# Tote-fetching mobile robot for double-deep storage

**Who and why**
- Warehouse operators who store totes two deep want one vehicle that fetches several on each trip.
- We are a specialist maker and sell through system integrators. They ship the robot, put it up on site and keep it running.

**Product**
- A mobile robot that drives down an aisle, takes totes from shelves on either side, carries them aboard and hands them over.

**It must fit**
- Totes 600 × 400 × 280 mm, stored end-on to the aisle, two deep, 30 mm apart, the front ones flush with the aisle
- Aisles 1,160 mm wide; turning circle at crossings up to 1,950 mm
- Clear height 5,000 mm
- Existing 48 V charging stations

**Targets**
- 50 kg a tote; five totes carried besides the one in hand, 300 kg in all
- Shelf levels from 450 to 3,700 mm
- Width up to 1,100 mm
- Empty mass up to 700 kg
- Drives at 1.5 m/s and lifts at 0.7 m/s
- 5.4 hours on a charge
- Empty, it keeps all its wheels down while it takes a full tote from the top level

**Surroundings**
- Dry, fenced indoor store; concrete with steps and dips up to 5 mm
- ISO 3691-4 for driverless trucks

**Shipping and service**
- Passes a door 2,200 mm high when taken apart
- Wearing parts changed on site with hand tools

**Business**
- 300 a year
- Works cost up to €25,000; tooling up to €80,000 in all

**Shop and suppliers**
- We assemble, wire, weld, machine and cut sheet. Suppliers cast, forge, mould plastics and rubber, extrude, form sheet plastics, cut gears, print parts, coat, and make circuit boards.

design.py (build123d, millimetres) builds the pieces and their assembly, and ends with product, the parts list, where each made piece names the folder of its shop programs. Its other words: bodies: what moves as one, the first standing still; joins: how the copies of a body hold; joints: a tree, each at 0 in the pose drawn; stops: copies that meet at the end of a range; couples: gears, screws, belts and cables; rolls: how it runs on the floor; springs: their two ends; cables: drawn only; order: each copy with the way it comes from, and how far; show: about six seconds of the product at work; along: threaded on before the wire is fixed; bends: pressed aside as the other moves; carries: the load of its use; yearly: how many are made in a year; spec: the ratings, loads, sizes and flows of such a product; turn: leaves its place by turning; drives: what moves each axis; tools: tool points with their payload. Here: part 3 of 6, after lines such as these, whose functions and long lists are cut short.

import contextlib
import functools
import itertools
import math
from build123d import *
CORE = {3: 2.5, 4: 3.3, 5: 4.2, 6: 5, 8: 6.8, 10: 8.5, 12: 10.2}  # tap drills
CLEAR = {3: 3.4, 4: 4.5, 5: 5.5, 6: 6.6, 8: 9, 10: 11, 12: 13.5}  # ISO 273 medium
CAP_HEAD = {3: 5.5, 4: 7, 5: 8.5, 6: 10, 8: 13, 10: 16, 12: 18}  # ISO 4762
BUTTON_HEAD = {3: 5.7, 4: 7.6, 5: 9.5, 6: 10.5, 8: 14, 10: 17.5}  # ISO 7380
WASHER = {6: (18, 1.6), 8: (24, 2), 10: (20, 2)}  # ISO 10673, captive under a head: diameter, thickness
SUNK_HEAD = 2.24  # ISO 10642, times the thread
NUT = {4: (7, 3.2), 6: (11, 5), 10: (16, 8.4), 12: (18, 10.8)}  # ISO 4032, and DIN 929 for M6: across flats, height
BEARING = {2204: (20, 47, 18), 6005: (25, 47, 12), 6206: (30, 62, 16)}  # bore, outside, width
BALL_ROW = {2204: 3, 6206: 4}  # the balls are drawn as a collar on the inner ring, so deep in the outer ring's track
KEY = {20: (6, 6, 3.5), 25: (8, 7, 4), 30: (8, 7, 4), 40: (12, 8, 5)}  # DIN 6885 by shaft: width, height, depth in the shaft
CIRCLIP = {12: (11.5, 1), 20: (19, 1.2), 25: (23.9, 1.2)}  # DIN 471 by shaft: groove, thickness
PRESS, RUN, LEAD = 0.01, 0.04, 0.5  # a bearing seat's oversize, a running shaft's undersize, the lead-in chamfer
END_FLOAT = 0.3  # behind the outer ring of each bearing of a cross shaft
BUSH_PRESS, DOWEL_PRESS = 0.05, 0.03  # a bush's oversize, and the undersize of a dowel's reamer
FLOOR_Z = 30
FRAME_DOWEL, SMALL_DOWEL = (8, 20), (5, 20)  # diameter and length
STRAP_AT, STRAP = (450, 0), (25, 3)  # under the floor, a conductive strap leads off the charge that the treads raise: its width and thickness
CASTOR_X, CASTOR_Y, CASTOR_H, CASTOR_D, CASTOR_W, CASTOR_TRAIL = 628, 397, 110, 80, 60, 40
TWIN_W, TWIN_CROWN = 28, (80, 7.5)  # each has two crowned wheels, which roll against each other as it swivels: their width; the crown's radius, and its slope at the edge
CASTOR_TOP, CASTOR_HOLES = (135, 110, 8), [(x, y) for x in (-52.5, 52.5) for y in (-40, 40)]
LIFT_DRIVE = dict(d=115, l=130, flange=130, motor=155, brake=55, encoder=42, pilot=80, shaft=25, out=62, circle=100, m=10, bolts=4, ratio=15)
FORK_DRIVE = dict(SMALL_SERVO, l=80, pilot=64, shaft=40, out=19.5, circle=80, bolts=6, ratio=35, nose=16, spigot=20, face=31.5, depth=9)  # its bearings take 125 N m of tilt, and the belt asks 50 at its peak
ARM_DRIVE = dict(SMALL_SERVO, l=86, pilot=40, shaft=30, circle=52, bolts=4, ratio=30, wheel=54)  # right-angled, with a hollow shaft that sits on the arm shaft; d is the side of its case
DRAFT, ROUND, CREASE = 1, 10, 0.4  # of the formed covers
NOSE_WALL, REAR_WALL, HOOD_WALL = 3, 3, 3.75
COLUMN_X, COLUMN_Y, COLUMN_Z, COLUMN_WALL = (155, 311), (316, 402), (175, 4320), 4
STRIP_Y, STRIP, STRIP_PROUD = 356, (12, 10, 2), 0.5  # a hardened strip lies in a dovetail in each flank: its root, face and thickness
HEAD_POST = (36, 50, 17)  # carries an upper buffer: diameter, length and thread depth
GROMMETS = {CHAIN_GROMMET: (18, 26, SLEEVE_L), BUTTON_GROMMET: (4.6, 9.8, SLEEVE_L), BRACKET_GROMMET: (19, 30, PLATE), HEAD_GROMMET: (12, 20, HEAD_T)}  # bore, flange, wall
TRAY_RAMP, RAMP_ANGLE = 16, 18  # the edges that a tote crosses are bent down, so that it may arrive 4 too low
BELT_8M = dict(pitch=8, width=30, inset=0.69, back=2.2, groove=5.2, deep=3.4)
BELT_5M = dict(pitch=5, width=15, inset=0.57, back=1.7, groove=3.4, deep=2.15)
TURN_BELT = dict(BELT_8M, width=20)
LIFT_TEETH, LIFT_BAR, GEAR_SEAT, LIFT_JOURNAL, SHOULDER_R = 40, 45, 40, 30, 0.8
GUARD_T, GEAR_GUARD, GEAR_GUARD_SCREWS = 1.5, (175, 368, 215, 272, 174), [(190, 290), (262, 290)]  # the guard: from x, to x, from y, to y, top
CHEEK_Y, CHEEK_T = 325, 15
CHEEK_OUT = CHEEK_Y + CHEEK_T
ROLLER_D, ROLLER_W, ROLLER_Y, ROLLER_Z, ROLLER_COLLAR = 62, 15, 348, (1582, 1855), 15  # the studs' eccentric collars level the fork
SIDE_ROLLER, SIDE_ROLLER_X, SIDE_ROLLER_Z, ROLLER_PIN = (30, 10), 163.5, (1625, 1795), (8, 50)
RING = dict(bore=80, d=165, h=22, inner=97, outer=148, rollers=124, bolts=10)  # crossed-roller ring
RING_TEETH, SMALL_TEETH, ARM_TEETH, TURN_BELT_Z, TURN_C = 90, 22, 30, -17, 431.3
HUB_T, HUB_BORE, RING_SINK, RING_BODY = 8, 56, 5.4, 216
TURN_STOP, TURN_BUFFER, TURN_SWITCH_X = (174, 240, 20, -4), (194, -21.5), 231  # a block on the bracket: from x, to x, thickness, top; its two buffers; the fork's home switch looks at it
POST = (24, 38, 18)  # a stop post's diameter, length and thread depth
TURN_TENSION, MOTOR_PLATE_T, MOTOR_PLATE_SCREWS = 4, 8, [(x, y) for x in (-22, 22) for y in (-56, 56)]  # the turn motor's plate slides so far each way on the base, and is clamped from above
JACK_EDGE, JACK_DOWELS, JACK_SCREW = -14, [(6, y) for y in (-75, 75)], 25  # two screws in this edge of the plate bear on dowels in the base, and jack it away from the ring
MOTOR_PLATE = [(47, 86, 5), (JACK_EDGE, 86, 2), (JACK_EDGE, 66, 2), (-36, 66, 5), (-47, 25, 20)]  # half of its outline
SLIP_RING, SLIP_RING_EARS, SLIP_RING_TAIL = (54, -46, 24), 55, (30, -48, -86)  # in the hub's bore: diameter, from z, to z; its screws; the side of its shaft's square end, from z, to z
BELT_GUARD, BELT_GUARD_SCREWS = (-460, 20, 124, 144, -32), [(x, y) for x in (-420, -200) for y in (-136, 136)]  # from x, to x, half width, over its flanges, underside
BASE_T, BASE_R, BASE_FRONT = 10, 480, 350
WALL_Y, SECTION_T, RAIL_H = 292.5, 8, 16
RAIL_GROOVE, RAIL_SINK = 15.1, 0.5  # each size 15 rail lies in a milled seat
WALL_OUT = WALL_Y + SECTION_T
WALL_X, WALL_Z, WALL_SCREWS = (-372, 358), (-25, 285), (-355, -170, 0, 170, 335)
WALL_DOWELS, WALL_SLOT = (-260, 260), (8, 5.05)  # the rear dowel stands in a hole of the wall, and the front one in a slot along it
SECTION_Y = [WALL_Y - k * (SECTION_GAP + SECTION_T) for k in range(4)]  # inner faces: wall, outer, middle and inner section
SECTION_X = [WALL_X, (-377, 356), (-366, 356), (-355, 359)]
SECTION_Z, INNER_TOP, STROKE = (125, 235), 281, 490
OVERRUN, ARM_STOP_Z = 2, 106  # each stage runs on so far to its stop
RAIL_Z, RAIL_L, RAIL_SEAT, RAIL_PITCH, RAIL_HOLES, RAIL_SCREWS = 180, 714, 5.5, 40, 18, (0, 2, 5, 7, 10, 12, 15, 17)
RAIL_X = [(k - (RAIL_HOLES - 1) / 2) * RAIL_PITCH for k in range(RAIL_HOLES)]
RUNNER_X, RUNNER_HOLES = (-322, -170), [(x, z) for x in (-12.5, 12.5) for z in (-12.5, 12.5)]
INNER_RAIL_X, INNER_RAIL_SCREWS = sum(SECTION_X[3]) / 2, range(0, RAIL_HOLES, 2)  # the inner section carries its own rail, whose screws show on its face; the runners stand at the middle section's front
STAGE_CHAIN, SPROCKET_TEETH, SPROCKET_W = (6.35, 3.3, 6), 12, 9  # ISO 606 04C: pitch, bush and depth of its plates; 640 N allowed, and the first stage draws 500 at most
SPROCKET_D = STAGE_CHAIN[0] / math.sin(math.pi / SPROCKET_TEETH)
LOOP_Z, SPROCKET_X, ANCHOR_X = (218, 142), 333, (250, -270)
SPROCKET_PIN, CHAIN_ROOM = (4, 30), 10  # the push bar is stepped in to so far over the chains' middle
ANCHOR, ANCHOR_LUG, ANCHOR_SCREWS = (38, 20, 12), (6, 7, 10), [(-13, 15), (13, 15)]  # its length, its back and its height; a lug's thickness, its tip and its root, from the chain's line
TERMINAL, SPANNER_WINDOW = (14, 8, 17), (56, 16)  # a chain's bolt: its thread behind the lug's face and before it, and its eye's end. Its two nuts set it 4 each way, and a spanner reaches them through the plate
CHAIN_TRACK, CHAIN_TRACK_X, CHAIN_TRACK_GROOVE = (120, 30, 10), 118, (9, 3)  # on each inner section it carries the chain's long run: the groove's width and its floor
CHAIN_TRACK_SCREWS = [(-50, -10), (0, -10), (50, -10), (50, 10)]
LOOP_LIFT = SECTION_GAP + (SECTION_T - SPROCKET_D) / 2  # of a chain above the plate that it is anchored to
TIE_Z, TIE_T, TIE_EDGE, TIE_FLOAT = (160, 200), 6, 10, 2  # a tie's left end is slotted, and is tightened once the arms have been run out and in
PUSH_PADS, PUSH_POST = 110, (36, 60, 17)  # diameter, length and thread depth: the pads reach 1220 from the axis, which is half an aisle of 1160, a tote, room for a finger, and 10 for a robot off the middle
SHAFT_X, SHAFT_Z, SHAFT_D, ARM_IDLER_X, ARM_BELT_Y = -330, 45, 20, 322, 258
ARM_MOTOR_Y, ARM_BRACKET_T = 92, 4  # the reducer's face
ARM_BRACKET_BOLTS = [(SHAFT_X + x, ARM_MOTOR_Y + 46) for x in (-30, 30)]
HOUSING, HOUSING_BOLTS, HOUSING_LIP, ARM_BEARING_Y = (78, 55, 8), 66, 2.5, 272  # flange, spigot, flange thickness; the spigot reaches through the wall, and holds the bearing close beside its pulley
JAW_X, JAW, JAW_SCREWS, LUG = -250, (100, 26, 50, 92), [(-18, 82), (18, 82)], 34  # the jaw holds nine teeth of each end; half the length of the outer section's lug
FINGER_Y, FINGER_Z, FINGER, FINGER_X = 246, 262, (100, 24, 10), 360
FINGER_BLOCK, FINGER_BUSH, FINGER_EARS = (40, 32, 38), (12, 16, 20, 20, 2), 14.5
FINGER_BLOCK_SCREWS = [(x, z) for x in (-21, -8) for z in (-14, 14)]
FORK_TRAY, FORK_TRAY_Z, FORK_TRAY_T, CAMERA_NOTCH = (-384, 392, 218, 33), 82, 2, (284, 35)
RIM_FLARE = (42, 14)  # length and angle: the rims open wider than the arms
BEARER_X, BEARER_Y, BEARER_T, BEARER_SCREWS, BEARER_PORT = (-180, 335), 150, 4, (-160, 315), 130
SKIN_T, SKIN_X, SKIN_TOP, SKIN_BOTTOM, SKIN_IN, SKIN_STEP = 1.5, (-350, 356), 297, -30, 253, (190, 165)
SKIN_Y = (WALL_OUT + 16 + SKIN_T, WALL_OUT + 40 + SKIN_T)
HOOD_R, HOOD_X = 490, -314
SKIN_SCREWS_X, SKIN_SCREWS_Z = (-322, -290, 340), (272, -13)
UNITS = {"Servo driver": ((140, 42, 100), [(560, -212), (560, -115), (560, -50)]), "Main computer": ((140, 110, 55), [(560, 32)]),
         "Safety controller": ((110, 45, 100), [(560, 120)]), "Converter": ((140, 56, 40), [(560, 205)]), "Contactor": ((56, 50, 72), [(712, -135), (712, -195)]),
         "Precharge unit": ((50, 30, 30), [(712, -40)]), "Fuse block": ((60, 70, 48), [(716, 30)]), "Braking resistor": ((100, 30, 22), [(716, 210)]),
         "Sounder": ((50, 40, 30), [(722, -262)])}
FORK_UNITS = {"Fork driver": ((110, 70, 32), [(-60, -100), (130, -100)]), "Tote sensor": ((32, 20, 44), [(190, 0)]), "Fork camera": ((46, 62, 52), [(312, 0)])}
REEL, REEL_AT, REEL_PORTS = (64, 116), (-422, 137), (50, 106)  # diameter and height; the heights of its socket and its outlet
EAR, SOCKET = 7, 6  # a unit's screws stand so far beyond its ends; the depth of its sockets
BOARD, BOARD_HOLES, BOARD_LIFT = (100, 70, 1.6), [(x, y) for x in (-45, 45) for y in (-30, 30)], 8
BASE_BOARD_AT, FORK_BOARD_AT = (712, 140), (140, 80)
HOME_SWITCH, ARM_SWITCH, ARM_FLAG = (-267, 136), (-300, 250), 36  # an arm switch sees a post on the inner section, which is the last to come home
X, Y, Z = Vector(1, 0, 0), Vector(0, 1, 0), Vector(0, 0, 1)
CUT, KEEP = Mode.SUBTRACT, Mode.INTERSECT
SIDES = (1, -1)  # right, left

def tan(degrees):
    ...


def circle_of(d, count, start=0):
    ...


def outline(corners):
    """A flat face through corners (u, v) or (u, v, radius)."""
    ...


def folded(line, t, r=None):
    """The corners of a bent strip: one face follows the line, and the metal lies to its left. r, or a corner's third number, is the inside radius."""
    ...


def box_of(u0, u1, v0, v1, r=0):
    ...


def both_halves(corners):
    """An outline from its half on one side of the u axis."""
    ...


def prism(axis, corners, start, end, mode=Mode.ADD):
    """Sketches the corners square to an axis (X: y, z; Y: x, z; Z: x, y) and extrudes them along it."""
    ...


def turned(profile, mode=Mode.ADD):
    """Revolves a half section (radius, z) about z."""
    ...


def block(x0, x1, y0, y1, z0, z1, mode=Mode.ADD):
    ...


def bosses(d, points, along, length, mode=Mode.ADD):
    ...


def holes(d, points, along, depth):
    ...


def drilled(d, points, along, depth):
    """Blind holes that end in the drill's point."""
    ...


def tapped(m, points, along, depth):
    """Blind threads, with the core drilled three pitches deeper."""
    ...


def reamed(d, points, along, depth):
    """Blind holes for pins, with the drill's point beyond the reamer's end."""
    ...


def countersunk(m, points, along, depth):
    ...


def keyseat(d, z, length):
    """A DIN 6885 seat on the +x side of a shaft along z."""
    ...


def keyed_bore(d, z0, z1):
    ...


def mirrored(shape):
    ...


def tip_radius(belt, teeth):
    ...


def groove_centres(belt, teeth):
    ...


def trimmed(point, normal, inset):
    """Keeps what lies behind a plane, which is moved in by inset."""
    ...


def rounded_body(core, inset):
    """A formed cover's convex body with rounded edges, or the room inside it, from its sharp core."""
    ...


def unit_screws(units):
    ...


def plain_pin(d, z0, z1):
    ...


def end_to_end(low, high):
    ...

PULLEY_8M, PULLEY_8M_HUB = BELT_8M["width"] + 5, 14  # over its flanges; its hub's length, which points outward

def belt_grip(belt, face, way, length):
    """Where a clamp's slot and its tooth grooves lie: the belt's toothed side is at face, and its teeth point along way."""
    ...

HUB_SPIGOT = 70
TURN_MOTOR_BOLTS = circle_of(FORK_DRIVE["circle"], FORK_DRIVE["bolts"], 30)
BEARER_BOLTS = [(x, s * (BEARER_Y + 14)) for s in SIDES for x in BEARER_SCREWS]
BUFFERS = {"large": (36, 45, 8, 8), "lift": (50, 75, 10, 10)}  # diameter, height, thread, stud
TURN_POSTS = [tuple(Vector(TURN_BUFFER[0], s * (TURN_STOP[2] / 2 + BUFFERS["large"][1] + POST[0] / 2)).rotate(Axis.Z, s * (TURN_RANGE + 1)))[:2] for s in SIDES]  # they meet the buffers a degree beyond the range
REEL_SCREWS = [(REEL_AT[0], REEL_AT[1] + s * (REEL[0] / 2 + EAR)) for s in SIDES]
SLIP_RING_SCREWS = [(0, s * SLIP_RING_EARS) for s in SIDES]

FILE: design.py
def make_fork_base():  # its long edges are milled square, as seats for the walls
    with BuildPart() as part:
        with BuildSketch():
            Circle(BASE_R)
            with Locations((BASE_FRONT, 0)):
                Rectangle(2 * BASE_R, 2 * WALL_Y, align=(Align.MAX, Align.CENTER), mode=KEEP)
            Circle(HUB_SPIGOT / 2 + 0.15, mode=CUT)
            with Locations((-TURN_C, 0)):  # the turn motor's pulley goes through here, and its nose slides
                SlotCenterToCenter(2 * TURN_TENSION, FORK_DRIVE["pilot"] + 2, mode=CUT)
        extrude(amount=BASE_T)
        holes(CLEAR[5], [(x, y, 0) for x, y in circle_of(RING["inner"], RING["bolts"])], Z, BASE_T)
        holes(CLEAR[10], [(x, y, 0) for x, y in TURN_POSTS], Z, BASE_T)
        holes(CLEAR[4], [(x, y, 0) for x, y in BEARER_BOLTS], Z, BASE_T)
        for m, points in ((3, [(FORK_BOARD_AT[0] + x, FORK_BOARD_AT[1] + y) for x, y in BOARD_HOLES]), (4, unit_screws(FORK_UNITS) + REEL_SCREWS + BELT_GUARD_SCREWS + SLIP_RING_SCREWS), (8, ARM_BRACKET_BOLTS + [(TURN_SWITCH_X, 0)])):
            holes(m, [(x, y, BASE_T) for x, y in points], -Z, BASE_T)
        for d, points in ((6, MOTOR_PLATE_SCREWS), (FRAME_DOWEL[0] - DOWEL_PRESS, JACK_DOWELS)):
            holes(d, [(x - TURN_C, y, BASE_T) for x, y in points], -Z, BASE_T)
        for s in SIDES:
            tapped(5, [(x, s * WALL_Y, BASE_T / 2) for x in WALL_SCREWS], -Y * s, 14)
            reamed(SMALL_DOWEL[0] - DOWEL_PRESS, [(x, s * WALL_Y, BASE_T / 2) for x in WALL_DOWELS], -Y * s, SMALL_DOWEL[1] - SECTION_T)
    return part.part


def make_turn_motor_plate():  # its origin is on the motor's axis
    t = MOTOR_PLATE_T
    with BuildPart() as part:
        with BuildSketch():
            add(outline(both_halves(MOTOR_PLATE)))
            Circle(FORK_DRIVE["pilot"] / 2 + 0.15, mode=CUT)
            for width, points in ((CLEAR[6], MOTOR_PLATE_SCREWS), (FRAME_DOWEL[0] + 0.5, JACK_DOWELS)):
                with Locations(*points):
                    SlotCenterToCenter(2 * TURN_TENSION, width, mode=CUT)
        extrude(amount=t)
        countersunk(5, [(x, y, 0) for x, y in TURN_MOTOR_BOLTS], Z, t)
        holes(4, [(JACK_EDGE, y, t / 2) for _, y in JACK_DOWELS], X, JACK_DOWELS[0][0] - JACK_EDGE)
    return part.part


def make_belt_guard():  # under the turn belt, up to the ring pulley
    x0, x1, y, flange, low = BELT_GUARD
    half = [(flange, -GUARD_T), (y, -GUARD_T), (y, low)]
    with BuildPart() as part:
        prism("X", folded([(-u, v) for u, v in half] + half[::-1], GUARD_T), x0, x1)
        holes(RING_BODY + 6, [(0, 0, low)], Z, GUARD_T)
        block(0, x1, -RING_BODY / 2 - 3, RING_BODY / 2 + 3, low, 0, CUT)
        holes(CLEAR[4], [(u, v, 0) for u, v in BELT_GUARD_SCREWS], -Z, GUARD_T)
        for u, v in ARM_BRACKET_BOLTS:  # notches for these screws' tips
            prism("Z", box_of(u - 6, u + 6, v - 6, flange + 6, 4), -GUARD_T, 0, CUT)
    return part.part


POST_PROFILE = plain_pin(POST[0], 0, POST[1])


def make_stop_post():  # ends the turn, and the arms' stroke
    with BuildPart() as part:
        turned(POST_PROFILE)
        tapped(10, [(0, 0, 0)], Z, POST[2])
    return part.part


def anchor_holes(k, face):
    """Where the chain anchors' screws pass through the plate of stage k: those of the anchor on its inner (0) or outer (1) face."""
    loop = k - 2 * face
    return [(ANCHOR_X[face] + u, LOOP_Z[loop] + math.copysign(v, RAIL_Z - LOOP_Z[loop])) for u, v in ANCHOR_SCREWS] if loop in (0, 1) else []


def arm_plate(k):
    """The holes that the right wall (0) and arm sections (1 to 3) share. The plate lies from y = 0, its inner face, outward."""
    t = SECTION_T
    if k != 2:
        seat, places = ((t - RAIL_SINK, t), [INNER_RAIL_X + RAIL_X[i] for i in INNER_RAIL_SCREWS]) if k == 3 else ((0, RAIL_SINK), [RAIL_X[i] for i in RAIL_SCREWS])
        block(-RAIL_L, RAIL_L, *seat, RAIL_Z - RAIL_GROOVE / 2, RAIL_Z + RAIL_GROOVE / 2, CUT)
        holes(3, [(x, 0, RAIL_Z) for x in places], Y, t)
    if k in (1, 2):
        countersunk(3, [(x + u, 0, RAIL_Z + v) for x in RUNNER_X for u, v in RUNNER_HOLES], Y, t)
    if k == 2:
        countersunk(3, [(u - x, t, RAIL_Z + v) for x in RUNNER_X for u, v in RUNNER_HOLES], -Y, t)
    if k > 0:
        tapped(4, [(SECTION_X[k][0], t / 2, z) for z in TIE_Z], X, 12)
    if k < 2:
        countersunk(4, [(x, t, z) for x, z in anchor_holes(k, 0)], -Y, t)
        u, v = (size / 2 for size in SPANNER_WINDOW)
        prism("Y", box_of(ANCHOR_X[0] - u, ANCHOR_X[0] + u, LOOP_Z[k] - v, LOOP_Z[k] + v, 5), 0, t, CUT)  # the chains are tensioned through here
    else:
        countersunk(4, [(x, 0, z) for x, z in anchor_holes(k, 1)], Y, t)
    if k in (1, 2):  # a window and a pin for each sprocket, and a small window from which the pin is levered out
        z, edge, way, r = LOOP_Z[k - 1], SECTION_Z[2 - k], (-1, 1)[k - 1], SPROCKET_D / 2 + 4
        tip = edge + way * SPROCKET_PIN[1]
        for x in (-SPROCKET_X, SPROCKET_X):
            prism("Y", box_of(x - r, x + r, z - SPROCKET_W / 2 - 0.2, z + SPROCKET_W / 2 + 0.2, 1), 0, t, CUT)
            prism("Y", box_of(x - 5, x + 5, *sorted((tip - way * 2, tip + way * 6)), 1), 0, t, CUT)
        holes(SPROCKET_PIN[0] - DOWEL_PRESS, [(x, t / 2, edge) for x in (-SPROCKET_X, SPROCKET_X)], Z * way, SPROCKET_PIN[1])


HOUSING_SCREWS = [(SHAFT_X + u, SHAFT_Z + v) for u, v in circle_of(HOUSING_BOLTS, 4, 45)]
ARM_STOPS = [(JAW_X + travel + s * (LUG + OVERRUN + POST[0] / 2), ARM_STOP_Z) for travel, s in ((0, -1), (STROKE, 1))]

WALL_SLOT_OUTLINE = box_of(WALL_DOWELS[1] - WALL_SLOT[0] / 2, WALL_DOWELS[1] + WALL_SLOT[0] / 2, (BASE_T - WALL_SLOT[1]) / 2, (BASE_T + WALL_SLOT[1]) / 2, WALL_SLOT[1] / 2)


def make_right_fork_wall(slotted=True):
    with BuildPart() as part:
        prism("Y", box_of(*WALL_X, *WALL_Z, 5), 0, SECTION_T)
        for x0, x1 in ((-200, -20), (20, 200)):  # windows save weight and let the cables through
            prism("Y", box_of(x0, x1, 35, 135, 25), 0, SECTION_T, CUT)
        prism("Y", box_of(ARM_IDLER_X - 9, ARM_IDLER_X + 9, SHAFT_Z - 5.2, SHAFT_Z + 5.2, 5.2), 0, SECTION_T, CUT)  # the idler slides here to tension the belt
        holes(HOUSING[1] + 0.3, [(SHAFT_X, 0, SHAFT_Z)], Y, SECTION_T)
        holes(4, [(x, 0, z) for x, z in HOUSING_SCREWS + [(x, z) for x in SKIN_SCREWS_X for z in SKIN_SCREWS_Z]], Y, SECTION_T)
        holes(CLEAR[5], [(x, 0, BASE_T / 2) for x in WALL_SCREWS], Y, SECTION_T)
        holes(SMALL_DOWEL[0], [(WALL_DOWELS[0], 0, BASE_T / 2)], Y, SECTION_T)
        if slotted:
            prism("Y", WALL_SLOT_OUTLINE, 0, SECTION_T, CUT)
        holes(CLEAR[10], [(x, 0, z) for x, z in ARM_STOPS], Y, SECTION_T)
        holes(8, [(ARM_SWITCH[0], 0, ARM_SWITCH[1])], Y, SECTION_T)
        arm_plate(0)
    return part.part


def make_right_outer_section():
    (x0, x1), (z0, z1) = SECTION_X[1], SECTION_Z
    with BuildPart() as part:
        prism("Y", [(x0, z0), (JAW_X - LUG, z0, 8), (JAW_X - LUG, JAW[2], 4), (JAW_X + LUG, JAW[2], 4), (JAW_X + LUG, z0, 8), (x1, z0, 4), (x1, z1, 4), (x0, z1)], 0, SECTION_T)
        holes(4, [(JAW_X + x, 0, z) for x, z in JAW_SCREWS], Y, SECTION_T)
        arm_plate(1)
    return part.part


def make_right_middle_section():
    (x0, x1), (z0, z1) = SECTION_X[2], SECTION_Z
    with BuildPart() as part:
        prism("Y", [(x0, z0), (x1, z0, 4), (x1, z1, 4), (x0, z1)], 0, SECTION_T)
        arm_plate(2)
    return part.part


def make_right_inner_section():
    (x0, x1), z0 = SECTION_X[3], SECTION_Z[0]
    with BuildPart() as part:
        prism("Y", [(x0, z0), (x1, z0, 10), (x1, INNER_TOP, 2), (x0, INNER_TOP)], 0, SECTION_T)
        countersunk(4, [(x1 + u, 0, FINGER_Z + v) for u, v in FINGER_BLOCK_SCREWS], Y, SECTION_T)
        holes(4, [(ARM_SWITCH[0], 0, ARM_SWITCH[1])], Y, SECTION_T)
        countersunk(4, [(CHAIN_TRACK_X + u, 0, LOOP_Z[1] + v) for u, v in CHAIN_TRACK_SCREWS], Y, SECTION_T)
        arm_plate(3)
    return part.part


def make_left_fork_wall(slotted=True):
    return mirrored(make_right_fork_wall(slotted))


def make_left_outer_section():
    return mirrored(make_right_outer_section())


def make_left_middle_section():
    return mirrored(make_right_middle_section())


def make_left_inner_section():
    return mirrored(make_right_inner_section())

def tie_holes(k):
    y, r = SECTION_Y[k] + SECTION_T / 2, CLEAR[4] / 2
    countersunk(4, [(-TIE_T, y, z) for z in TIE_Z], X, TIE_T)
    for z in TIE_Z:
        prism("X", box_of(-y - TIE_FLOAT - r, -y + TIE_FLOAT + r, z - r, z + r, r), -TIE_T, 0, CUT)


def arm_tie(k):
    y = SECTION_Y[k] + SECTION_T + 5
    with BuildPart() as part:
        prism("X", box_of(-y, y, TIE_Z[0] - TIE_EDGE, TIE_Z[1] + TIE_EDGE, 3), -TIE_T, 0)
        tie_holes(k)
    return part.part


def make_outer_tie():
    return arm_tie(1)


def make_middle_tie():
    return arm_tie(2)


def make_push_bar():  # its lower corners are cut back, and pass the chains and their sprockets by 6
    y, waist, step = SECTION_Y[3] + SECTION_T + 5, SECTION_Y[3] + SECTION_T - 2, LOOP_Z[1] + CHAIN_ROOM
    half = [(waist, SECTION_Z[0], 3), (waist, step, 2), (y, step, 3), (y, SECTION_Z[1], 3), (45, SECTION_Z[1], 8), (45, INNER_TOP, 5)]
    with BuildPart() as part:
        prism("X", half + [(-u, v, r) for u, v, r in half[::-1]], -TIE_T, 0)
        tie_holes(3)
        countersunk(8, [(-TIE_T, s * PUSH_PADS, RAIL_Z) for s in SIDES], X, TIE_T)
    return part.part


def tapped_post(size):
    """A post with a thread in each end."""
    d, length, depth = size
    with BuildPart() as part:
        turned(plain_pin(d, 0, length))
        for z, way in ((0, Z), (length, -Z)):
            tapped(8, [(0, 0, z)], way, depth)
    return part.part


def make_push_post():  # carries a pad on the push bar
    return tapped_post(PUSH_POST)


def make_head_post():  # carries one of the lift's upper buffers
    return tapped_post(HEAD_POST)


def make_chain_anchor():  # a chain's bolt slides in each lug, between a draw nut and a lock nut; z points away from its plate, and y to the rail
    (length, back, height), (t, tip, root) = ANCHOR, ANCHOR_LUG
    half = [(length / 2, back, 2), (length / 2, -tip, 1), (length / 2 - t, -tip, 1), (length / 2 - t, root, 2)]
    with BuildPart() as part:
        prism("Z", half + [(-u, v, r) for u, v, r in half[::-1]], 0, height)
        holes(4, [(u, v, 0) for u, v in ANCHOR_SCREWS], Z, height)
        holes(CLEAR[4], [(-length / 2, 0, LOOP_LIFT)], X, length)
    return part.part


def make_chain_track():  # it is tapped for either side; z points away from its plate
    (length, width, t), (groove, floor) = CHAIN_TRACK, CHAIN_TRACK_GROOVE
    with BuildPart() as part:
        prism("Z", box_of(-length / 2, length / 2, -width / 2, width / 2, 2), 0, t)
        block(-length / 2, length / 2, -groove / 2, groove / 2, floor, t, CUT)
        holes(4, [(u, s * v, 0) for u, v in CHAIN_TRACK_SCREWS[:3] for s in SIDES], Z, t)
    return part.part


ARM_GRIP = belt_grip(BELT_5M, SHAFT_Z + tip_radius(BELT_5M, ARM_TEETH), -1, JAW[0])
JAW_SLOT = SECTION_Y[1] - ARM_BELT_Y + BELT_5M["width"] / 2 + 0.5


def make_arm_belt_jaw():  # the outer section's lug closes its toothed slot; y is the height, and z = 0 lies on the lug
    (length, t, low, high), (slot, centre, teeth) = JAW, ARM_GRIP
    with BuildPart() as part:
        block(-length / 2, length / 2, low, high, -t, 0)
        block(-length, length, *slot, -JAW_SLOT, 0, CUT)
        drilled(BELT_5M["groove"], [(x, centre, 0) for x in teeth], -Z, JAW_SLOT)
        holes(CLEAR[4], [(x, y, 0) for x, y in JAW_SCREWS], -Z, t)
    return part.part


SHAFT_GROOVE = (ARM_BEARING_Y + BEARING[2204][2], ARM_BEARING_Y + BEARING[2204][2] + CIRCLIP[SHAFT_D][1] + 0.1)
ARM_SHAFT_END = [(0, SHAFT_GROOVE[1] + 2), (SHAFT_D / 2 - LEAD, SHAFT_GROOVE[1] + 2), (SHAFT_D / 2, SHAFT_GROOVE[1] + 2 - LEAD), (SHAFT_D / 2, SHAFT_GROOVE[1]),
                 (CIRCLIP[SHAFT_D][0] / 2, SHAFT_GROOVE[1]), (CIRCLIP[SHAFT_D][0] / 2, SHAFT_GROOVE[0]), (SHAFT_D / 2, SHAFT_GROOVE[0])]
ARM_SHAFT_PROFILE = end_to_end(ARM_SHAFT_END[::-1], ARM_SHAFT_END[::-1])
PULLEY_5M, PULLEY_HUB = BELT_5M["width"] + 5, 8  # over its flanges; its hub's length
ARM_REDUCER_Y = ARM_MOTOR_Y - ARM_DRIVE["d"] / 2
KEY_SHIFT = 4.5  # from a pulley's middle toward its hub
ARM_KEYS = [(SHAFT_D, y, 25) for y in (ARM_BELT_Y - KEY_SHIFT, KEY_SHIFT - ARM_BELT_Y, ARM_REDUCER_Y)]


def make_arm_shaft():
    with BuildPart() as part:
        turned(ARM_SHAFT_PROFILE)
        for key in ARM_KEYS:
            keyseat(*key)
    return part.part


def housing_profile():
    (flange, spigot, t), (_, seat, width), floor = HOUSING, BEARING[2204], ARM_BEARING_Y - WALL_OUT
    end, mouth = floor - HOUSING_LIP, seat / 2 + 0.3
    return [(seat / 2 - 3, end), (spigot / 2 - LEAD, end), (spigot / 2, end + LEAD), (spigot / 2, 0), (flange / 2, 0), (flange / 2, t - LEAD), (flange / 2 - LEAD, t),
            (mouth + LEAD, t), (mouth, t - LEAD), (mouth, floor + width + 1), (seat / 2, floor + width), (seat / 2, floor - END_FLOAT), (seat / 2 - 3, floor - END_FLOAT)]


def make_bearing_housing():
    with BuildPart() as part:
        turned(housing_profile())
        countersunk(4, [(x - SHAFT_X, z - SHAFT_Z, HOUSING[2]) for x, z in HOUSING_SCREWS], -Z, HOUSING[2])
    return part.part


IDLER_REACH = WALL_Y - ARM_BELT_Y - PULLEY_5M / 2  # from the wall to the idler
IDLER_SHOULDER = 32  # it bears on the wall all round the slot, wherever the pin is set
IDLER_GROOVE = IDLER_REACH + PULLEY_5M
IDLER_PIN_PROFILE = [(0, -20), (4, -20), (5, -19), (5, -4), (3.9, -4), (3.9, 0), (IDLER_SHOULDER / 2, 0), (IDLER_SHOULDER / 2, IDLER_REACH - 8), (8, IDLER_REACH), (6, IDLER_REACH), (6, IDLER_GROOVE),
                     (CIRCLIP[12][0] / 2, IDLER_GROOVE), (CIRCLIP[12][0] / 2, IDLER_GROOVE + 1.1), (6, IDLER_GROOVE + 1.1), (6, IDLER_GROOVE + 3 - LEAD), (6 - LEAD, IDLER_GROOVE + 3), (0, IDLER_GROOVE + 3)]


def make_idler_pin():  # M10 through the wall
    with BuildPart() as part:
        turned(IDLER_PIN_PROFILE)
    return part.part


def make_arm_motor_bracket():  # takes the reducer's torque and weight
    t = ARM_BRACKET_T
    with BuildPart() as part:
        prism("X", folded([(ARM_MOTOR_Y, SHAFT_Z + 31), (ARM_MOTOR_Y, BASE_T), (ARM_MOTOR_Y + 60, BASE_T)], t), SHAFT_X - 44, SHAFT_X + 44)
        holes(ARM_DRIVE["pilot"] + 0.3, [(SHAFT_X, ARM_MOTOR_Y, SHAFT_Z)], Y, t)
        countersunk(5, [(SHAFT_X + u, ARM_MOTOR_Y + t, SHAFT_Z + v) for u, v in circle_of(ARM_DRIVE["circle"], 4, 45)], -Y, t)
        holes(CLEAR[10], [(x, y, BASE_T) for x, y in ARM_BRACKET_BOLTS], Z, t)  # wide, so that it finds its place from the shaft
    return part.part


# ---------------------------------------------------------------- fingers; z runs along the pivot, from the arm's tip forward
FINGER_SEAT = FINGER_BUSH[4] - FINGER_BUSH[2]  # where the bush's flange bears in the block
FINGER_HEAD = FINGER_SEAT - FINGER_BUSH[4]
FINGER_PIN_Z = FINGER_X - SECTION_X[3][1] + FINGER[2] / 2


def make_finger_block():  # x points to the inner section
    length, width, height = FINGER_BLOCK
    with BuildPart() as part:
        prism("Z", box_of(-width / 2, width / 2, -height / 2, height / 2, 1), -length, 0)
        holes(FINGER_BUSH[1], [(0, 0, 0)], -Z, length)
        holes(FINGER_BUSH[3] + 1, [(0, 0, -length)], Z, length + FINGER_SEAT)
        tapped(3, [(0, s * FINGER_EARS, -length) for s in SIDES], Z, 8)
        tapped(4, [(width / 2, v, u) for u, v in FINGER_BLOCK_SCREWS], -X, 10)
    return part.part


FINGER_SHAFT_PROFILE = [(0, FINGER_HEAD - 10), (9 - LEAD, FINGER_HEAD - 10), (9, FINGER_HEAD - 10 + LEAD), (9, FINGER_HEAD), ((FINGER_BUSH[0] - RUN) / 2, FINGER_HEAD)] + plain_pin(FINGER_BUSH[0] - RUN, 0, FINGER_PIN_Z + FINGER[2] / 2)[3:]
TANG, TANG_DEPTH = 3, 7


def make_finger_shaft():  # its shoulder takes the pull, and the servo's tang turns it
    with BuildPart() as part:
        turned(FINGER_SHAFT_PROFILE)
        block(-TANG / 2, TANG / 2, -10, 10, FINGER_HEAD - 10, FINGER_HEAD - 10 + TANG_DEPTH, CUT)
        holes(3, [(-FINGER_BUSH[0] / 2, 0, FINGER_PIN_Z)], X, FINGER_BUSH[0])
    return part.part


def make_finger():  # it hangs along -y
    length, width, t = FINGER
    with BuildPart() as part:
        prism("Z", [(width / 2, width / 2, 11), (-width / 2, width / 2, 11), (-width / 2, -14, 30), (-7, -length, 6), (7, -length, 6), (width / 2, -14, 30)], FINGER_PIN_Z - t / 2, FINGER_PIN_Z + t / 2)
        holes(FINGER_BUSH[0], [(0, 0, 0)], Z, 2 * t)
        holes(3 - DOWEL_PRESS, [(-width / 2, 0, FINGER_PIN_Z)], X, width)
    return part.part


# ---------------------------------------------------------------- tray and skin of the fork
def make_fork_tray():
    (x0, x1, y, rim), z, t, (notch, gap) = FORK_TRAY, FORK_TRAY_Z, FORK_TRAY_T, CAMERA_NOTCH
    brow, mouth, nose, (flare, angle) = x1 - TRAY_RAMP, x1 - 56, 130, RIM_FLARE
    with BuildPart() as part:
        prism("X", folded([(-y, z + rim), (-y, z - t), (y, z - t), (y, z + rim)], t), x0, mouth)
        for s in SIDES:
            line = [(mouth, s * (y - t)), (mouth + 6, s * (y - t)), (mouth + 6 + flare, s * (y - t + flare * tan(angle)))]
            prism("Z", folded(line[::s], t), z + 8, z + rim)
        prism("Z", both_halves([(mouth, y - 2 * t - 2), (brow - 4, nose)]), z - t, z)
        prism("Y", folded([(brow - 4, z - t), (brow, z - t), (x1, z - t - TRAY_RAMP * tan(RAMP_ANGLE))], t), -nose, nose)
        prism("Z", box_of(notch, x1 + 10, -gap, gap, 5), z - TRAY_RAMP, z, CUT)
        holes(14, [(*FORK_UNITS["Tote sensor"][1][0], z)], -Z, t)
    return part.part


def make_tray_bearer():
    top, t = FORK_TRAY_Z - FORK_TRAY_T, BEARER_T
    with BuildPart() as part:
        prism("X", folded([(26, top), (0, top), (0, BASE_T), (26, BASE_T)], t), -(BEARER_X[1] - BEARER_X[0]) / 2, (BEARER_X[1] - BEARER_X[0]) / 2)
        holes(4, [(s * (BEARER_SCREWS[1] - BEARER_SCREWS[0]) / 2, 14, BASE_T) for s in SIDES], Z, t)
        for s in SIDES:  # cables pass here
            holes(30, [(s * BEARER_PORT, 0, (top + BASE_T) / 2)], Y, t)
    return part.part


def make_right_fork_cover():
    line = [(SKIN_Y[1], SKIN_BOTTOM), (SKIN_Y[1], SKIN_STEP[1]), (SKIN_Y[0], SKIN_STEP[0]), (SKIN_Y[0], SKIN_TOP), (SKIN_IN, SKIN_TOP)]
    with BuildPart() as part:
        prism("X", folded(line, SKIN_T, 2), *SKIN_X)
        for y, z in zip(SKIN_Y, SKIN_SCREWS_Z):
            holes(CLEAR[4], [(x, y, z) for x in SKIN_SCREWS_X], -Y, SKIN_T)
    return part.part


def make_left_fork_cover():
    return mirrored(make_right_fork_cover())


@functools.cache
def hood_body(inset):
    """Two rounded bodies, a tall narrow one and a low wide one, that lie just inside the side covers."""
    gap, lean = SKIN_T + 0.05, tan(DRAFT + 0.1)
    step = Vector(0, SKIN_STEP[0] - SKIN_STEP[1], SKIN_Y[1] - SKIN_Y[0]).normalized()
    roofs = ([((HOOD_X, 0, SKIN_TOP - gap), (-lean, 0, 1))],
             [(Vector(HOOD_X, s * SKIN_Y[1], SKIN_STEP[1]) - Vector(0, s * step.Y, step.Z) * (gap + 0.6), (-lean, s * step.Y, step.Z)) for s in SIDES] + [((0, 0, SKIN_STEP[0] + 30), Z)])
    with BuildPart() as part:
        for y, roof in zip(SKIN_Y, roofs):
            with BuildPart(mode=Mode.PRIVATE) as core:
                bosses(2 * (HOOD_R - ROUND), [(0, 0, SKIN_BOTTOM - 40)], Z, 400)
                for point, normal in [((HOOD_X + 40, 0, 0), X), ((HOOD_X, 0, SKIN_BOTTOM - 28), (-3 * lean, 0, -1))] + [((HOOD_X, s * (y - gap), 0), (-lean, s, 0)) for s in SIDES] + roof:
                    trimmed(point, normal, ROUND)
            add(rounded_body(core.part, inset))
    return part.part


def make_fork_hood():
    with BuildPart() as part:
        add(hood_body(0))
        block(-HOOD_R - 10, HOOD_X, -400, 400, SKIN_BOTTOM, SKIN_TOP, KEEP)
        add(hood_body(HOOD_WALL), mode=CUT)
        for s in SIDES:
            for y, z in zip(SKIN_Y, SKIN_SCREWS_Z):
                holes(CLEAR[5], [(SKIN_SCREWS_X[0], s * y, z)], -Y * s, 8)
    return part.part


# ================================================================ bought parts, modelled simply
def hex_socket(m, z, depth):
    with BuildSketch(Plane.XY.offset(z)) as sketch:
        RegularPolygon(0.33 * m, 6, major_radius=False)
    extrude(sketch.sketch, amount=-depth, mode=CUT)


def shank(m, length):
    return [(0, -length), (0.4 * m, -length), (m / 2, 0.1 * m - length)]


@functools.cache
def make_cap_screw(m, length):
    r = CAP_HEAD[m] / 2
    with BuildPart() as part:
        turned(shank(m, length) + [(m / 2, 0), (r, 0), (r, 0.9 * m), (r - 0.1 * m, m), (0, m)])
        hex_socket(m * 1.2, m, 0.55 * m)
    return part.part


@functools.cache
def make_button_screw(m, length):
    r, h = BUTTON_HEAD[m] / 2, 0.55 * m
    with BuildPart() as part:
        turned(shank(m, length) + [(m / 2, 0), (r, 0), (r, 0.15 * h), (0.8 * r, 0.62 * h), (0.42 * r, h), (0, h)])
        hex_socket(m * 0.9, h, 0.65 * h)
    return part.part


@functools.cache
def make_washer_screw(m, length):
    """A button screw with its captive washer, whose underside is at z = 0."""
    (d, t), r, h = WASHER[m], BUTTON_HEAD[m] / 2, 0.55 * m
    with BuildPart() as part:
        turned(shank(m, length - t) + [(m / 2, 0), (d / 2, 0), (d / 2, t), (r, t), (0.8 * r, t + 0.62 * h), (0.42 * r, t + h), (0, t + h)])
        hex_socket(m * 0.9, t + h, 0.65 * h)
    return part.part


@functools.cache
def make_sunk_screw(m, length):
    r = SUNK_HEAD * m / 2
    with BuildPart() as part:
        turned(shank(m, length) + [(m / 2, m / 2 - r), (r, 0), (0, 0)])
        hex_socket(m * 0.95, 0, 0.4 * m)
    return part.part


@functools.cache
def make_set_screw(m, length):
    with BuildPart() as part:
        turned(shank(m, length) + [(m / 2, 0), (0, 0)])
        hex_socket(m * 0.75, 0, min(0.5 * m, length / 2))
    return part.part


@functools.cache
def make_nut(m, size=None):
    flats, height, *flange = size or NUT[m]
    with BuildPart() as part:
        with BuildSketch():
            RegularPolygon(flats / 2, 6, major_radius=False)
            Circle(m / 2, mode=CUT)
        extrude(amount=height)
        if flange:
            turned(box_of(m / 2, flange[0] / 2, 0, flange[1]))
    return part.part


@functools.cache
def make_pin(d, length):
    with BuildPart() as part:
        turned([(0, 0), (d / 2 - 0.3, 0), (d / 2, 0.5), (d / 2, length - 0.5), (d / 2 - 0.3, length), (0, length)])
    return part.part


def make_pull_dowel():
    with BuildPart() as part:
        add(make_pin(*ROLLER_PIN))
        holes(CORE[5], [(0, 0, 0)], Z, 12)
    return part.part


STUD = 6  # length of a standoff's stud


@functools.cache
def make_standoff(m, length):
    with BuildPart() as part:
        with BuildSketch():
            RegularPolygon({3: 5.5, 4: 7, 5: 8}[m] / 2, 6, major_radius=False)
        extrude(amount=length)
        bosses(m, [(0, 0, 0)], -Z, STUD)
        holes(m, [(0, 0, length)], -Z, min(length - 1.5, 2 * m + 1))
    return part.part


@functools.cache
def make_key(d, length):
    width, height, _ = KEY[d]
    with BuildPart() as part:
        prism("X", box_of(-width / 2, width / 2, -length / 2, length / 2, width / 2), 0, height)
    return part.part


@functools.cache
def make_circlip(d):
    groove, t = CIRCLIP[d]
    with BuildPart() as part:
        with BuildSketch():
            with Locations((-0.03 * d, 0)):
                Circle(groove / 2 + 0.09 * d + 0.3)
            Circle(groove / 2, mode=CUT)
            Rectangle(d, 0.12 * d, align=(Align.MIN, Align.CENTER), mode=CUT)
        extrude(amount=t)
    return part.part


@functools.cache
def make_inner_ring(size, corner=0):
    d, outside, width = BEARING[size]
    r = d / 2 + 0.16 * (outside - d)
    with BuildPart() as part:
        turned([(d / 2, 0, corner), (r, 0), (r, width), (d / 2, width, corner)])
        if size in BALL_ROW:
            turned(box_of(r - 1, r + BALL_ROW[size], width / 4, width * 3 / 4))
    return part.part


@functools.cache
def make_outer_ring(size):
    d, outside, width = BEARING[size]
    r = d / 2 + 0.16 * (outside - d) + 0.1
    with BuildPart() as part:
        turned([(r, 0), (outside / 2 - 0.3, 0), (outside / 2, 0.3), (outside / 2, width - 0.3), (outside / 2 - 0.3, width), (r, width)])
        if size in BALL_ROW:
            turned(box_of(r - 1, r + BALL_ROW[size], width / 4 - 0.05, width * 3 / 4 + 0.05), CUT)
    return part.part


@functools.cache
def make_bush(size):
    """A flanged bronze bush; its flange lies above z = 0."""
    bore, d, length, flange, t = size
    with BuildPart() as part:
        turned([(bore / 2 + 0.02, t - length), (d / 2 - 0.3, t - length), ((d + BUSH_PRESS) / 2, t - length + 0.5), ((d + BUSH_PRESS) / 2, 0), (flange / 2, 0), (flange / 2, t), (bore / 2 + 0.02, t)])
    return part.part


def make_spacer(t):
    with BuildPart() as part:
        turned(box_of(CLEAR[5] / 2, 5, 0, t))
    return part.part


def make_grommet(hole):
    """A snap bush; its flange lies above z = 0."""
    (bore, flange, w), r = GROMMETS[hole], hole / 2
    with BuildPart() as part:
        turned([(bore / 2, -w - 2), (r - 0.3, -w - 2), (r + 0.5, -w), (r, -w), (r, 0), (flange / 2, 0), (flange / 2, 1.5), (bore / 2, 1.5)])
    return part.part


@functools.cache
def make_buffer(size):
    d, height, m, stud = BUFFERS[size]
    with BuildPart() as part:
        turned([(0, -stud), (m / 2, -stud), (m / 2, 0), (d / 2, 0), (d / 2, height, 2), (0, height)])
    return part.part


# ---------------------------------------------------------------- geared servos: z = 0 is the mounting face, and the output points along +z
def drive_stack(drive):
    """Where the reducer, the motor, the brake and the encoder end."""
    return [-sum(drive[key] for key in ("l", "motor", "brake", "encoder")[:k + 1]) for k in range(4)]


def drive_bolts(drive):
    return circle_of(drive["circle"], drive["bolts"], 45 * (drive["bolts"] == 4))


def face_bolts(drive):
    return circle_of(drive["face"], drive["bolts"])


PINION_KEY = (LIFT_DRIVE["out"] - 18, 32)  # its middle on the output shaft, and its length


def flange_block(drive, z0, z1, less=0):
    half = drive["flange"] / 2 - less
    prism("Z", box_of(-half, half, -half, half, half / 3), z0, z1)


def make_reducer(drive):
    end, carrier = drive_stack(drive)[0], drive["d"] * 0.38
    with BuildPart() as part:
        bosses(drive["d"], [(0, 0, 0)], -Z, drive["l"])
        flange_block(drive, end, end + 20)
        bosses(drive["pilot"], [(0, 0, 0)], Z, drive.get("nose", 3))
        if "face" in drive:
            bosses(drive["circle"] + 12, [(0, 0, 0)], -Z, 10)
        holes(drive["m"], [(x, y, 0) for x, y in drive_bolts(drive)], -Z, 2 * drive["m"] + 2)
        holes(drive["shaft"] + 0.2, [(0, 0, 20)], -Z, 45)
        holes(2 * carrier + 0.2, [(0, 0, -24.9)], -Z, 20.2)  # the planet carrier and its bearings
        holes(drive["flange"] / 5 + 0.2, [(0, 0, end)], Z, drive["l"] - 40)
    return part.part


def make_reducer_output(drive):
    with BuildPart() as part:
        bosses(drive["d"] * 0.76, [(0, 0, -25)], -Z, 20)
        bosses(drive["shaft"], [(0, 0, -25)], Z, drive["out"] + 25)
        if "face" in drive:
            bosses(drive["spigot"] - RUN, [(0, 0, drive["out"])], Z, 6)
            holes(drive["m"], [(x, y, drive["out"]) for x, y in face_bolts(drive)], -Z, drive["depth"])
        else:
            keyseat(drive["shaft"], *PINION_KEY)
    return part.part


def make_angle_reducer():
    """Its hollow shaft lies along x through the origin, and its face is on +x."""
    drive, end, half = ARM_DRIVE, -ARM_DRIVE["l"], ARM_DRIVE["d"] / 2
    with BuildPart() as part:
        prism("X", box_of(-half, half, -half, half, 6), -half, half)
        bosses(drive["flange"], [(0, 0, 1 - half)], -Z, drive["l"] - half + 1)
        flange_block(drive, end, end + 20)
        bosses(drive["pilot"], [(half, 0, 0)], X, 3)
        holes(drive["m"], [(half, u, v) for u, v in drive_bolts(drive)], -X, 2 * drive["m"] + 2)
        holes(drive["shaft"] + 0.2, [(-half, 0, 0)], X, 2 * half + 3)
        holes(drive["wheel"] + 0.2, [(-7.1, 0, 0)], X, 14.2)
        holes(drive["flange"] / 5 + 0.2, [(0, 0, end)], Z, drive["l"] - 20)
    return part.part


def make_hollow_output():
    half = ARM_DRIVE["d"] / 2
    with BuildPart() as part:
        bosses(ARM_DRIVE["shaft"], [(0, 0, -half)], Z, 2 * half)
        bosses(ARM_DRIVE["wheel"], [(0, 0, -7)], Z, 14)
        keyed_bore(SHAFT_D, -half, half)
    return part.part


def make_stator(drive):
    (z1, z0, *_), half = drive_stack(drive), drive["flange"] / 2
    with BuildPart() as part:
        flange_block(drive, z0, z1)
        block(-half - 12, -half + 1, -10, 10, z0 + 6, z0 + 28)  # power socket
        holes(half + 0.6, [(0, 0, z0 + 11.9)], Z, drive["motor"] - 23.8)
        holes(drive["flange"] / 5 + 0.2, [(0, 0, z0)], Z, drive["motor"])
    return part.part


def make_rotor(drive):
    _, z0, brake, _ = drive_stack(drive)
    with BuildPart() as part:
        bosses(drive["flange"] / 5, [(0, 0, brake - 10)], Z, -brake + 10 - drive.get("wheel", 90) / 2 - 0.5)
        bosses(drive["flange"] / 2, [(0, 0, z0 + 12)], Z, drive["motor"] - 24)
    return part.part


def make_brake(drive):
    _, z1, z0, _ = drive_stack(drive)
    with BuildPart() as part:
        flange_block(drive, z0, z1, 1)
        holes(drive["flange"] / 5 + 0.2, [(0, 0, z0)], Z, drive["brake"])
    return part.part


def make_encoder(drive):
    (*_, z1, z0), half = drive_stack(drive), drive["flange"] / 2
    with BuildPart() as part:
        flange_block(drive, z0, z1, 3)
        block(-half - 8, -half + 4, -8, 8, z0 + 6, z0 + 22)  # signal socket
        holes(drive["flange"] / 5 + 0.2, [(0, 0, z1)], -Z, 11)
    return part.part


# ---------------------------------------------------------------- belts, pulleys and rollers
def toothed_wheel(belt, teeth):
    """A flanged pulley's rim, centred on z = 0."""
    r, face = tip_radius(belt, teeth), belt["width"] + 2
    with BuildSketch(Plane.XY.offset(-face / 2)) as sketch:
        Circle(r)
        with Locations(*groove_centres(belt, teeth)):
            Circle(belt["groove"] / 2, mode=CUT)
    extrude(sketch.sketch, amount=face)
    bosses(2 * r + belt["pitch"] - 0.5, [(0, 0, -face / 2 - 1.5), (0, 0, face / 2)], Z, 1.5)


def pulley_hub(belt, bore):
    """Diameter and length of a pulley's hub, its set screw's thread, and where that stands."""
    d, length, m = (bore + 28, PULLEY_8M_HUB, 6) if belt is BELT_8M else (bore + 15, PULLEY_HUB, 4)
    return d, length, m, -(belt["width"] + 5 + length) / 2


def make_pulley(belt, teeth, bore):
    d, length, m, z = pulley_hub(belt, bore)
    with BuildPart() as part:
        toothed_wheel(belt, teeth)
        bosses(d, [(0, 0, z - length / 2)], Z, length)
        keyed_bore(bore, -50, 50)
        holes(m, [(0, 0, z)], X, d)
    return part.part


PULLEY_NECK, PULLEY_GRIP = BASE_T + MOTOR_PLATE_T - FORK_DRIVE["out"] - TURN_BELT_Z, 18  # from the motor pulley's middle to the reducer's flange, and from there to its screws' heads


def make_motor_pulley():
    """It is centred on the turn reducer's output flange, which lies on +z, and is bolted to it."""
    with BuildPart() as part:
        toothed_wheel(TURN_BELT, SMALL_TEETH)
        bosses(FORK_DRIVE["shaft"], [(0, 0, 0)], Z, PULLEY_NECK)
        holes(FORK_DRIVE["spigot"], [(0, 0, PULLEY_NECK)], -Z, 2 * PULLEY_NECK)
        holes(CLEAR[5], [(x, y, PULLEY_NECK) for x, y in face_bolts(FORK_DRIVE)], -Z, PULLEY_GRIP)
        holes(CAP_HEAD[5] + 1, [(x, y, PULLEY_NECK - PULLEY_GRIP) for x, y in face_bolts(FORK_DRIVE)], -Z, PULLEY_NECK)
    return part.part


def make_lift_idler():
    _, seat, width = BEARING[6005]
    with BuildPart() as part:
        toothed_wheel(BELT_8M, LIFT_TEETH)
        holes(seat - 5, [(0, 0, -PULLEY_8M / 2)], Z, PULLEY_8M)
        for s in SIDES:
            holes(seat - 2 * PRESS, [(0, 0, s * PULLEY_8M / 2)], -Z * s, width)
    return part.part


def bearing_core(bore, width):
    """The inner ring of a wheel's own bearing, with its row of balls as a ridge."""
    r = bore / 2 + 2.5
    return [(bore / 2, -width / 2), (r, -width / 2), (r, -2), (r + 2, 0), (r, 2), (r, width / 2), (bore / 2, width / 2)]


def bearing_room(bore, width):
    turned([(0, -width)] + [(u + 0.1, v * (3 if abs(v) > 2 else 1)) for u, v in bearing_core(bore, width)[1:-1]] + [(0, width)], CUT)


def make_arm_idler():
    with BuildPart() as part:
        toothed_wheel(BELT_5M, ARM_TEETH)
        bearing_room(12, PULLEY_5M)
    return part.part


def make_arm_idler_bearing():
    with BuildPart() as part:
        turned(bearing_core(12, PULLEY_5M))
    return part.part


def make_belt(belt, teeth_0, teeth_1, centres):
    """A toothed belt round pulleys at the origin and at x = centres, drawn without its teeth"""
    with BuildPart() as part:
        with BuildSketch():
            for grow, mode in ((belt["back"], Mode.ADD), (0, CUT)):
                r0, r1 = (tip_radius(belt, teeth) + grow for teeth in (teeth_0, teeth_1))
                a = math.asin((r0 - r1) / centres)
                p, q = Vector(r0 * math.sin(a), r0 * math.cos(a)), Vector(centres + r1 * math.sin(a), r1 * math.cos(a))
                with BuildLine():
                    Line(p, q)
                    ThreePointArc(q, (centres + r1, 0), (q.X, -q.Y))
                    Line((q.X, -q.Y), (p.X, -p.Y))
                    ThreePointArc((p.X, -p.Y), (-r0, 0), p)
                make_face(mode=mode)
        extrude(amount=belt["width"] / 2, both=True)
    return part.part


def make_track_strip():  # its face lies at x = 0, and looks along +x
    root, face, t = STRIP
    with BuildPart() as part:
        prism("Z", both_halves([(0, face / 2), (-t, root / 2)]), *COLUMN_Z)
    return part.part


def make_guide_roller():
    with BuildPart() as part:
        turned([(0, -ROLLER_W / 2), (ROLLER_D / 2, -ROLLER_W / 2, 1), (ROLLER_D / 2, ROLLER_W / 2, 1), (0, ROLLER_W / 2)])
        bearing_room(18, ROLLER_W)
    return part.part


ROLLER_FACE = CHEEK_OUT - ROLLER_Y - ROLLER_W / 2  # where the stud's collar bears on the carriage plate


def make_roller_stud():  # its eccentric collar is drawn in its middle setting
    end, collar, r = ROLLER_FACE - CHEEK_T - 14, ROLLER_FACE - CHEEK_T + 2, (ROLLER_COLLAR - RUN) / 2
    with BuildPart() as part:
        turned([(0, end), (5, end), (5.98, end + 1), (5.98, collar), (r, collar), (r, ROLLER_FACE), (11.5, ROLLER_FACE)] + bearing_core(18, ROLLER_W)[2:-1] + [(0, ROLLER_W / 2)])
        hex_socket(12, ROLLER_W / 2, 5)
    return part.part


def make_side_roller():
    with BuildPart() as part:
        turned([(0, -SIDE_ROLLER[1] / 2), (SIDE_ROLLER[0] / 2, -SIDE_ROLLER[1] / 2, 1.5), (SIDE_ROLLER[0] / 2, SIDE_ROLLER[1] / 2, 1.5), (0, SIDE_ROLLER[1] / 2)])
        bearing_room(ROLLER_PIN[0], SIDE_ROLLER[1])
    return part.part


def make_side_roller_bearing():
    with BuildPart() as part:
        turned(bearing_core(ROLLER_PIN[0], SIDE_ROLLER[1] + 1))
    return part.part


def make_sprocket():
    with BuildPart() as part:
        with BuildSketch():
            Circle(SPROCKET_D / 2 + 1.2)
            with PolarLocations(SPROCKET_D / 2 + 0.6, SPROCKET_TEETH):
                Circle(STAGE_CHAIN[1] / 2 + 0.65, mode=CUT)
        extrude(amount=1.4, both=True)
        Cylinder(5, SPROCKET_W)
        Cylinder(SPROCKET_PIN[0] / 2 + 0.03, SPROCKET_W, mode=CUT)
    return part.part


def make_chain_bolt():
    """A stud with a flat eye for the chain's connecting link; z = 0 lies on the lug's outer face."""
    (inside, neck, end), r = TERMINAL, STAGE_CHAIN[2] / 2
    with BuildPart() as part:
        turned(shank(4, inside) + [(2, neck), (0, neck)])
        prism("X", [(-r, neck), (r, neck), (r, end, r), (-r, end, r)], -2.35, 2.35)
        holes(2.3, [(-r, 0, end - r)], X, 2 * r)
    return part.part


def ring_track(play):
    r, middle = RING["rollers"] / 2, RING["h"] / 2
    return [(r + play, 0), (r + play, middle - 6), (r + play + 6, middle), (r + play, middle + 6), (r + play, RING["h"])]


def make_slewing_outer_ring():
    with BuildPart() as part:
        turned(ring_track(0.15) + [(RING["d"] / 2, RING["h"]), (RING["d"] / 2, 0)])
        with Locations(*[(x, y, RING["h"]) for x, y in circle_of(RING["outer"], RING["bolts"])]):
            CounterBoreHole(CLEAR[5] / 2, 4.75, RING_SINK)
    return part.part


def make_slewing_inner_ring():
    with BuildPart() as part:
        turned(ring_track(0) + [(RING["bore"] / 2, RING["h"]), (RING["bore"] / 2, 0)])
        holes(5, [(x, y, 0) for x, y in circle_of(RING["inner"], RING["bolts"])], Z, RING["h"])
    return part.part


def rail_section(play):
    return both_halves([(0, 7.5 + play), (5.5 - play, 7.5 + play), (6.5, 6.3 + play), (7.5 + play, 7.5 + play), (10 + play, 7.5 + play)])


def make_rail():
    with BuildPart() as part:
        prism("X", [(v, u) for u, v in rail_section(0)], -RAIL_L / 2, RAIL_L / 2)
        with Locations(*[(x, 0, 10) for x in RAIL_X]):
            CounterBoreHole(1.75, 3, 10 - RAIL_SEAT)
    return part.part


def make_rail_runner():
    with BuildPart() as part:
        block(-21.7, 21.7, -16, 16, 4, RAIL_H)
        block(-29.4, 29.4, -15.5, 15.5, 4.3, RAIL_H - 0.5)  # end caps with their wipers
        prism("X", [(v, u) for u, v in rail_section(0.06)], -30, 30, CUT)
        holes(3, [(x, y, RAIL_H) for x, y in RUNNER_HOLES], -Z, 5)
    return part.part


# ---------------------------------------------------------------- castors: the origin is the middle of the top plate's face
def make_castor_top():
    length, width, t = CASTOR_TOP
    with BuildPart() as part:
        prism("Z", box_of(-length / 2, length / 2, -width / 2, width / 2, 14), -t, 0)
        turned([(0, -t), (43, -t), (43, -18), (10, -18), (10, -26.2), (16, -26.2), (16, -28.5), (0, -28.5)])  # upper race and king pin
        holes(CLEAR[10], [(x, y, 0) for x, y in CASTOR_HOLES], -Z, t)
    return part.part


CASTOR_AXLE = (-CASTOR_TRAIL, 0, CASTOR_D / 2 - CASTOR_H)


def make_castor_fork():
    x, _, z = CASTOR_AXLE
    leg = CASTOR_W / 2 + 2
    with BuildPart() as part:
        bosses(88, [(0, 0, -18.1)], -Z, 8)
        for s in SIDES:
            prism("Y", [(21, -24), (-21, -24), (x - 18, z - 14, 14), (x + 15, z - 14, 14)], s * leg, s * (leg + 6))
        bosses(17, [(x, -leg - 6, z)], Y, 2 * leg + 12)
        bosses(20, [(x, -leg - 11, z), (x, leg + 6, z)], Y, 5)
        holes(20.2, [(0, 0, 0)], -Z, 30)
    return part.part


def make_castor_wheel():
    r, w, (crown, slope) = CASTOR_D / 2, TWIN_W / 2, TWIN_CROWN
    apex = r - crown + crown / math.cos(math.radians(slope))
    with BuildPart() as part:
        turned(both_halves([(8.58, w + 1.8), (14, w + 1.8), (14, w - 4), (r - 12, w - 4), (r - 10, w), (apex - w * tan(slope), w, 3), (apex, 0, crown)]))
    return part.part


def make_earthing_strap():
    """Its eyelet lies on the z axis, and its end trails on the ground."""
    width, t = STRAP
    with BuildPart() as part:
        prism("Y", folded([(75, t), (50, t), (18, FLOOR_Z), (-12, FLOOR_Z)], t, 8), -width / 2, width / 2)
        holes(CLEAR[6], [(0, 0, FLOOR_Z)], -Z, t)
    return part.part


# ---------------------------------------------------------------- electrical units
def socket_heights(height):
    count = min(max(height // 25, 1), 3)
    return [height * (k + 1.2) / (count + 1.2) for k in range(count)]

def unit_case(size):
    """A box on two ears, with keyed sockets at its -x end."""
    length, width, height = size
    prism("Z", box_of(-length / 2, length / 2, -width / 2, width / 2, 3), 0, height)
    prism("Z", box_of(-length / 2 - 2 * EAR, length / 2 + 2 * EAR, -min(width / 2, 12), min(width / 2, 12), 3), 0, 2)
    holes(CLEAR[4], [(s * (length / 2 + EAR), 0, 0) for s in SIDES], Z, 2)
    for z in socket_heights(height):
        block(-length / 2, SOCKET - length / 2, 3 - width / 2, width / 2 - 3, z - 6, z + 6, CUT)


def make_unit(name, fins=0):
    size = {**UNITS, **FORK_UNITS}[name][0]
    length, width, height = size
    with BuildPart() as part:
        unit_case(size)
        for k in range(fins):
            y = width * ((k + 0.5) / fins - 0.5) * 0.85
            block(10 - length / 2, length / 2, y - 1.5, y + 1.5, height - 6, height, CUT)
    return part.part


def make_fork_camera():
    size = FORK_UNITS["Fork camera"][0]
    with BuildPart() as part:
        unit_case(size)
        bosses(26, [(size[0] / 2, 0, 33)], X, 3)
        holes(18, [(size[0] / 2 + 3, 0, 33)], -X, 3)
        holes(8, [(size[0] / 2, s * 22, 33) for s in SIDES], -X, 1)  # its lamps
    return part.part


def make_cable_reel():
    """An upright spring reel on two ears; its socket and its outlet face -y."""
    d, height = REEL
    with BuildPart() as part:
        bosses(d, [(0, 0, 0)], Z, height)
        prism("Z", box_of(-d / 2 - 2 * EAR, d / 2 + 2 * EAR, -12, 12, 3), 0, 2)
        holes(CLEAR[4], [(s * (d / 2 + EAR), 0, 0) for s in SIDES], Z, 2)
        for z in REEL_PORTS:
            block(-10, 10, 0, -d / 2 - 2, z - 7, z + 7)
    return part.part


def make_slip_ring():
    """Its case hangs in the hub's bore from two ears on the fork's base, and its leads leave at the top."""
    d, low, top = SLIP_RING
    with BuildPart() as part:
        bosses(d, [(0, 0, low)], Z, top - low)
        prism("Z", box_of(-8, 8, -SLIP_RING_EARS - EAR, SLIP_RING_EARS + EAR, 4), BASE_T, BASE_T + 3)
        holes(CLEAR[4], [(x, y, BASE_T) for x, y in SLIP_RING_SCREWS], Z, 3)
        holes(20.2, [(0, 0, low)], Z, 10)
        holes(36.2, [(0, 0, low + 9.9)], Z, 48.2)
    return part.part
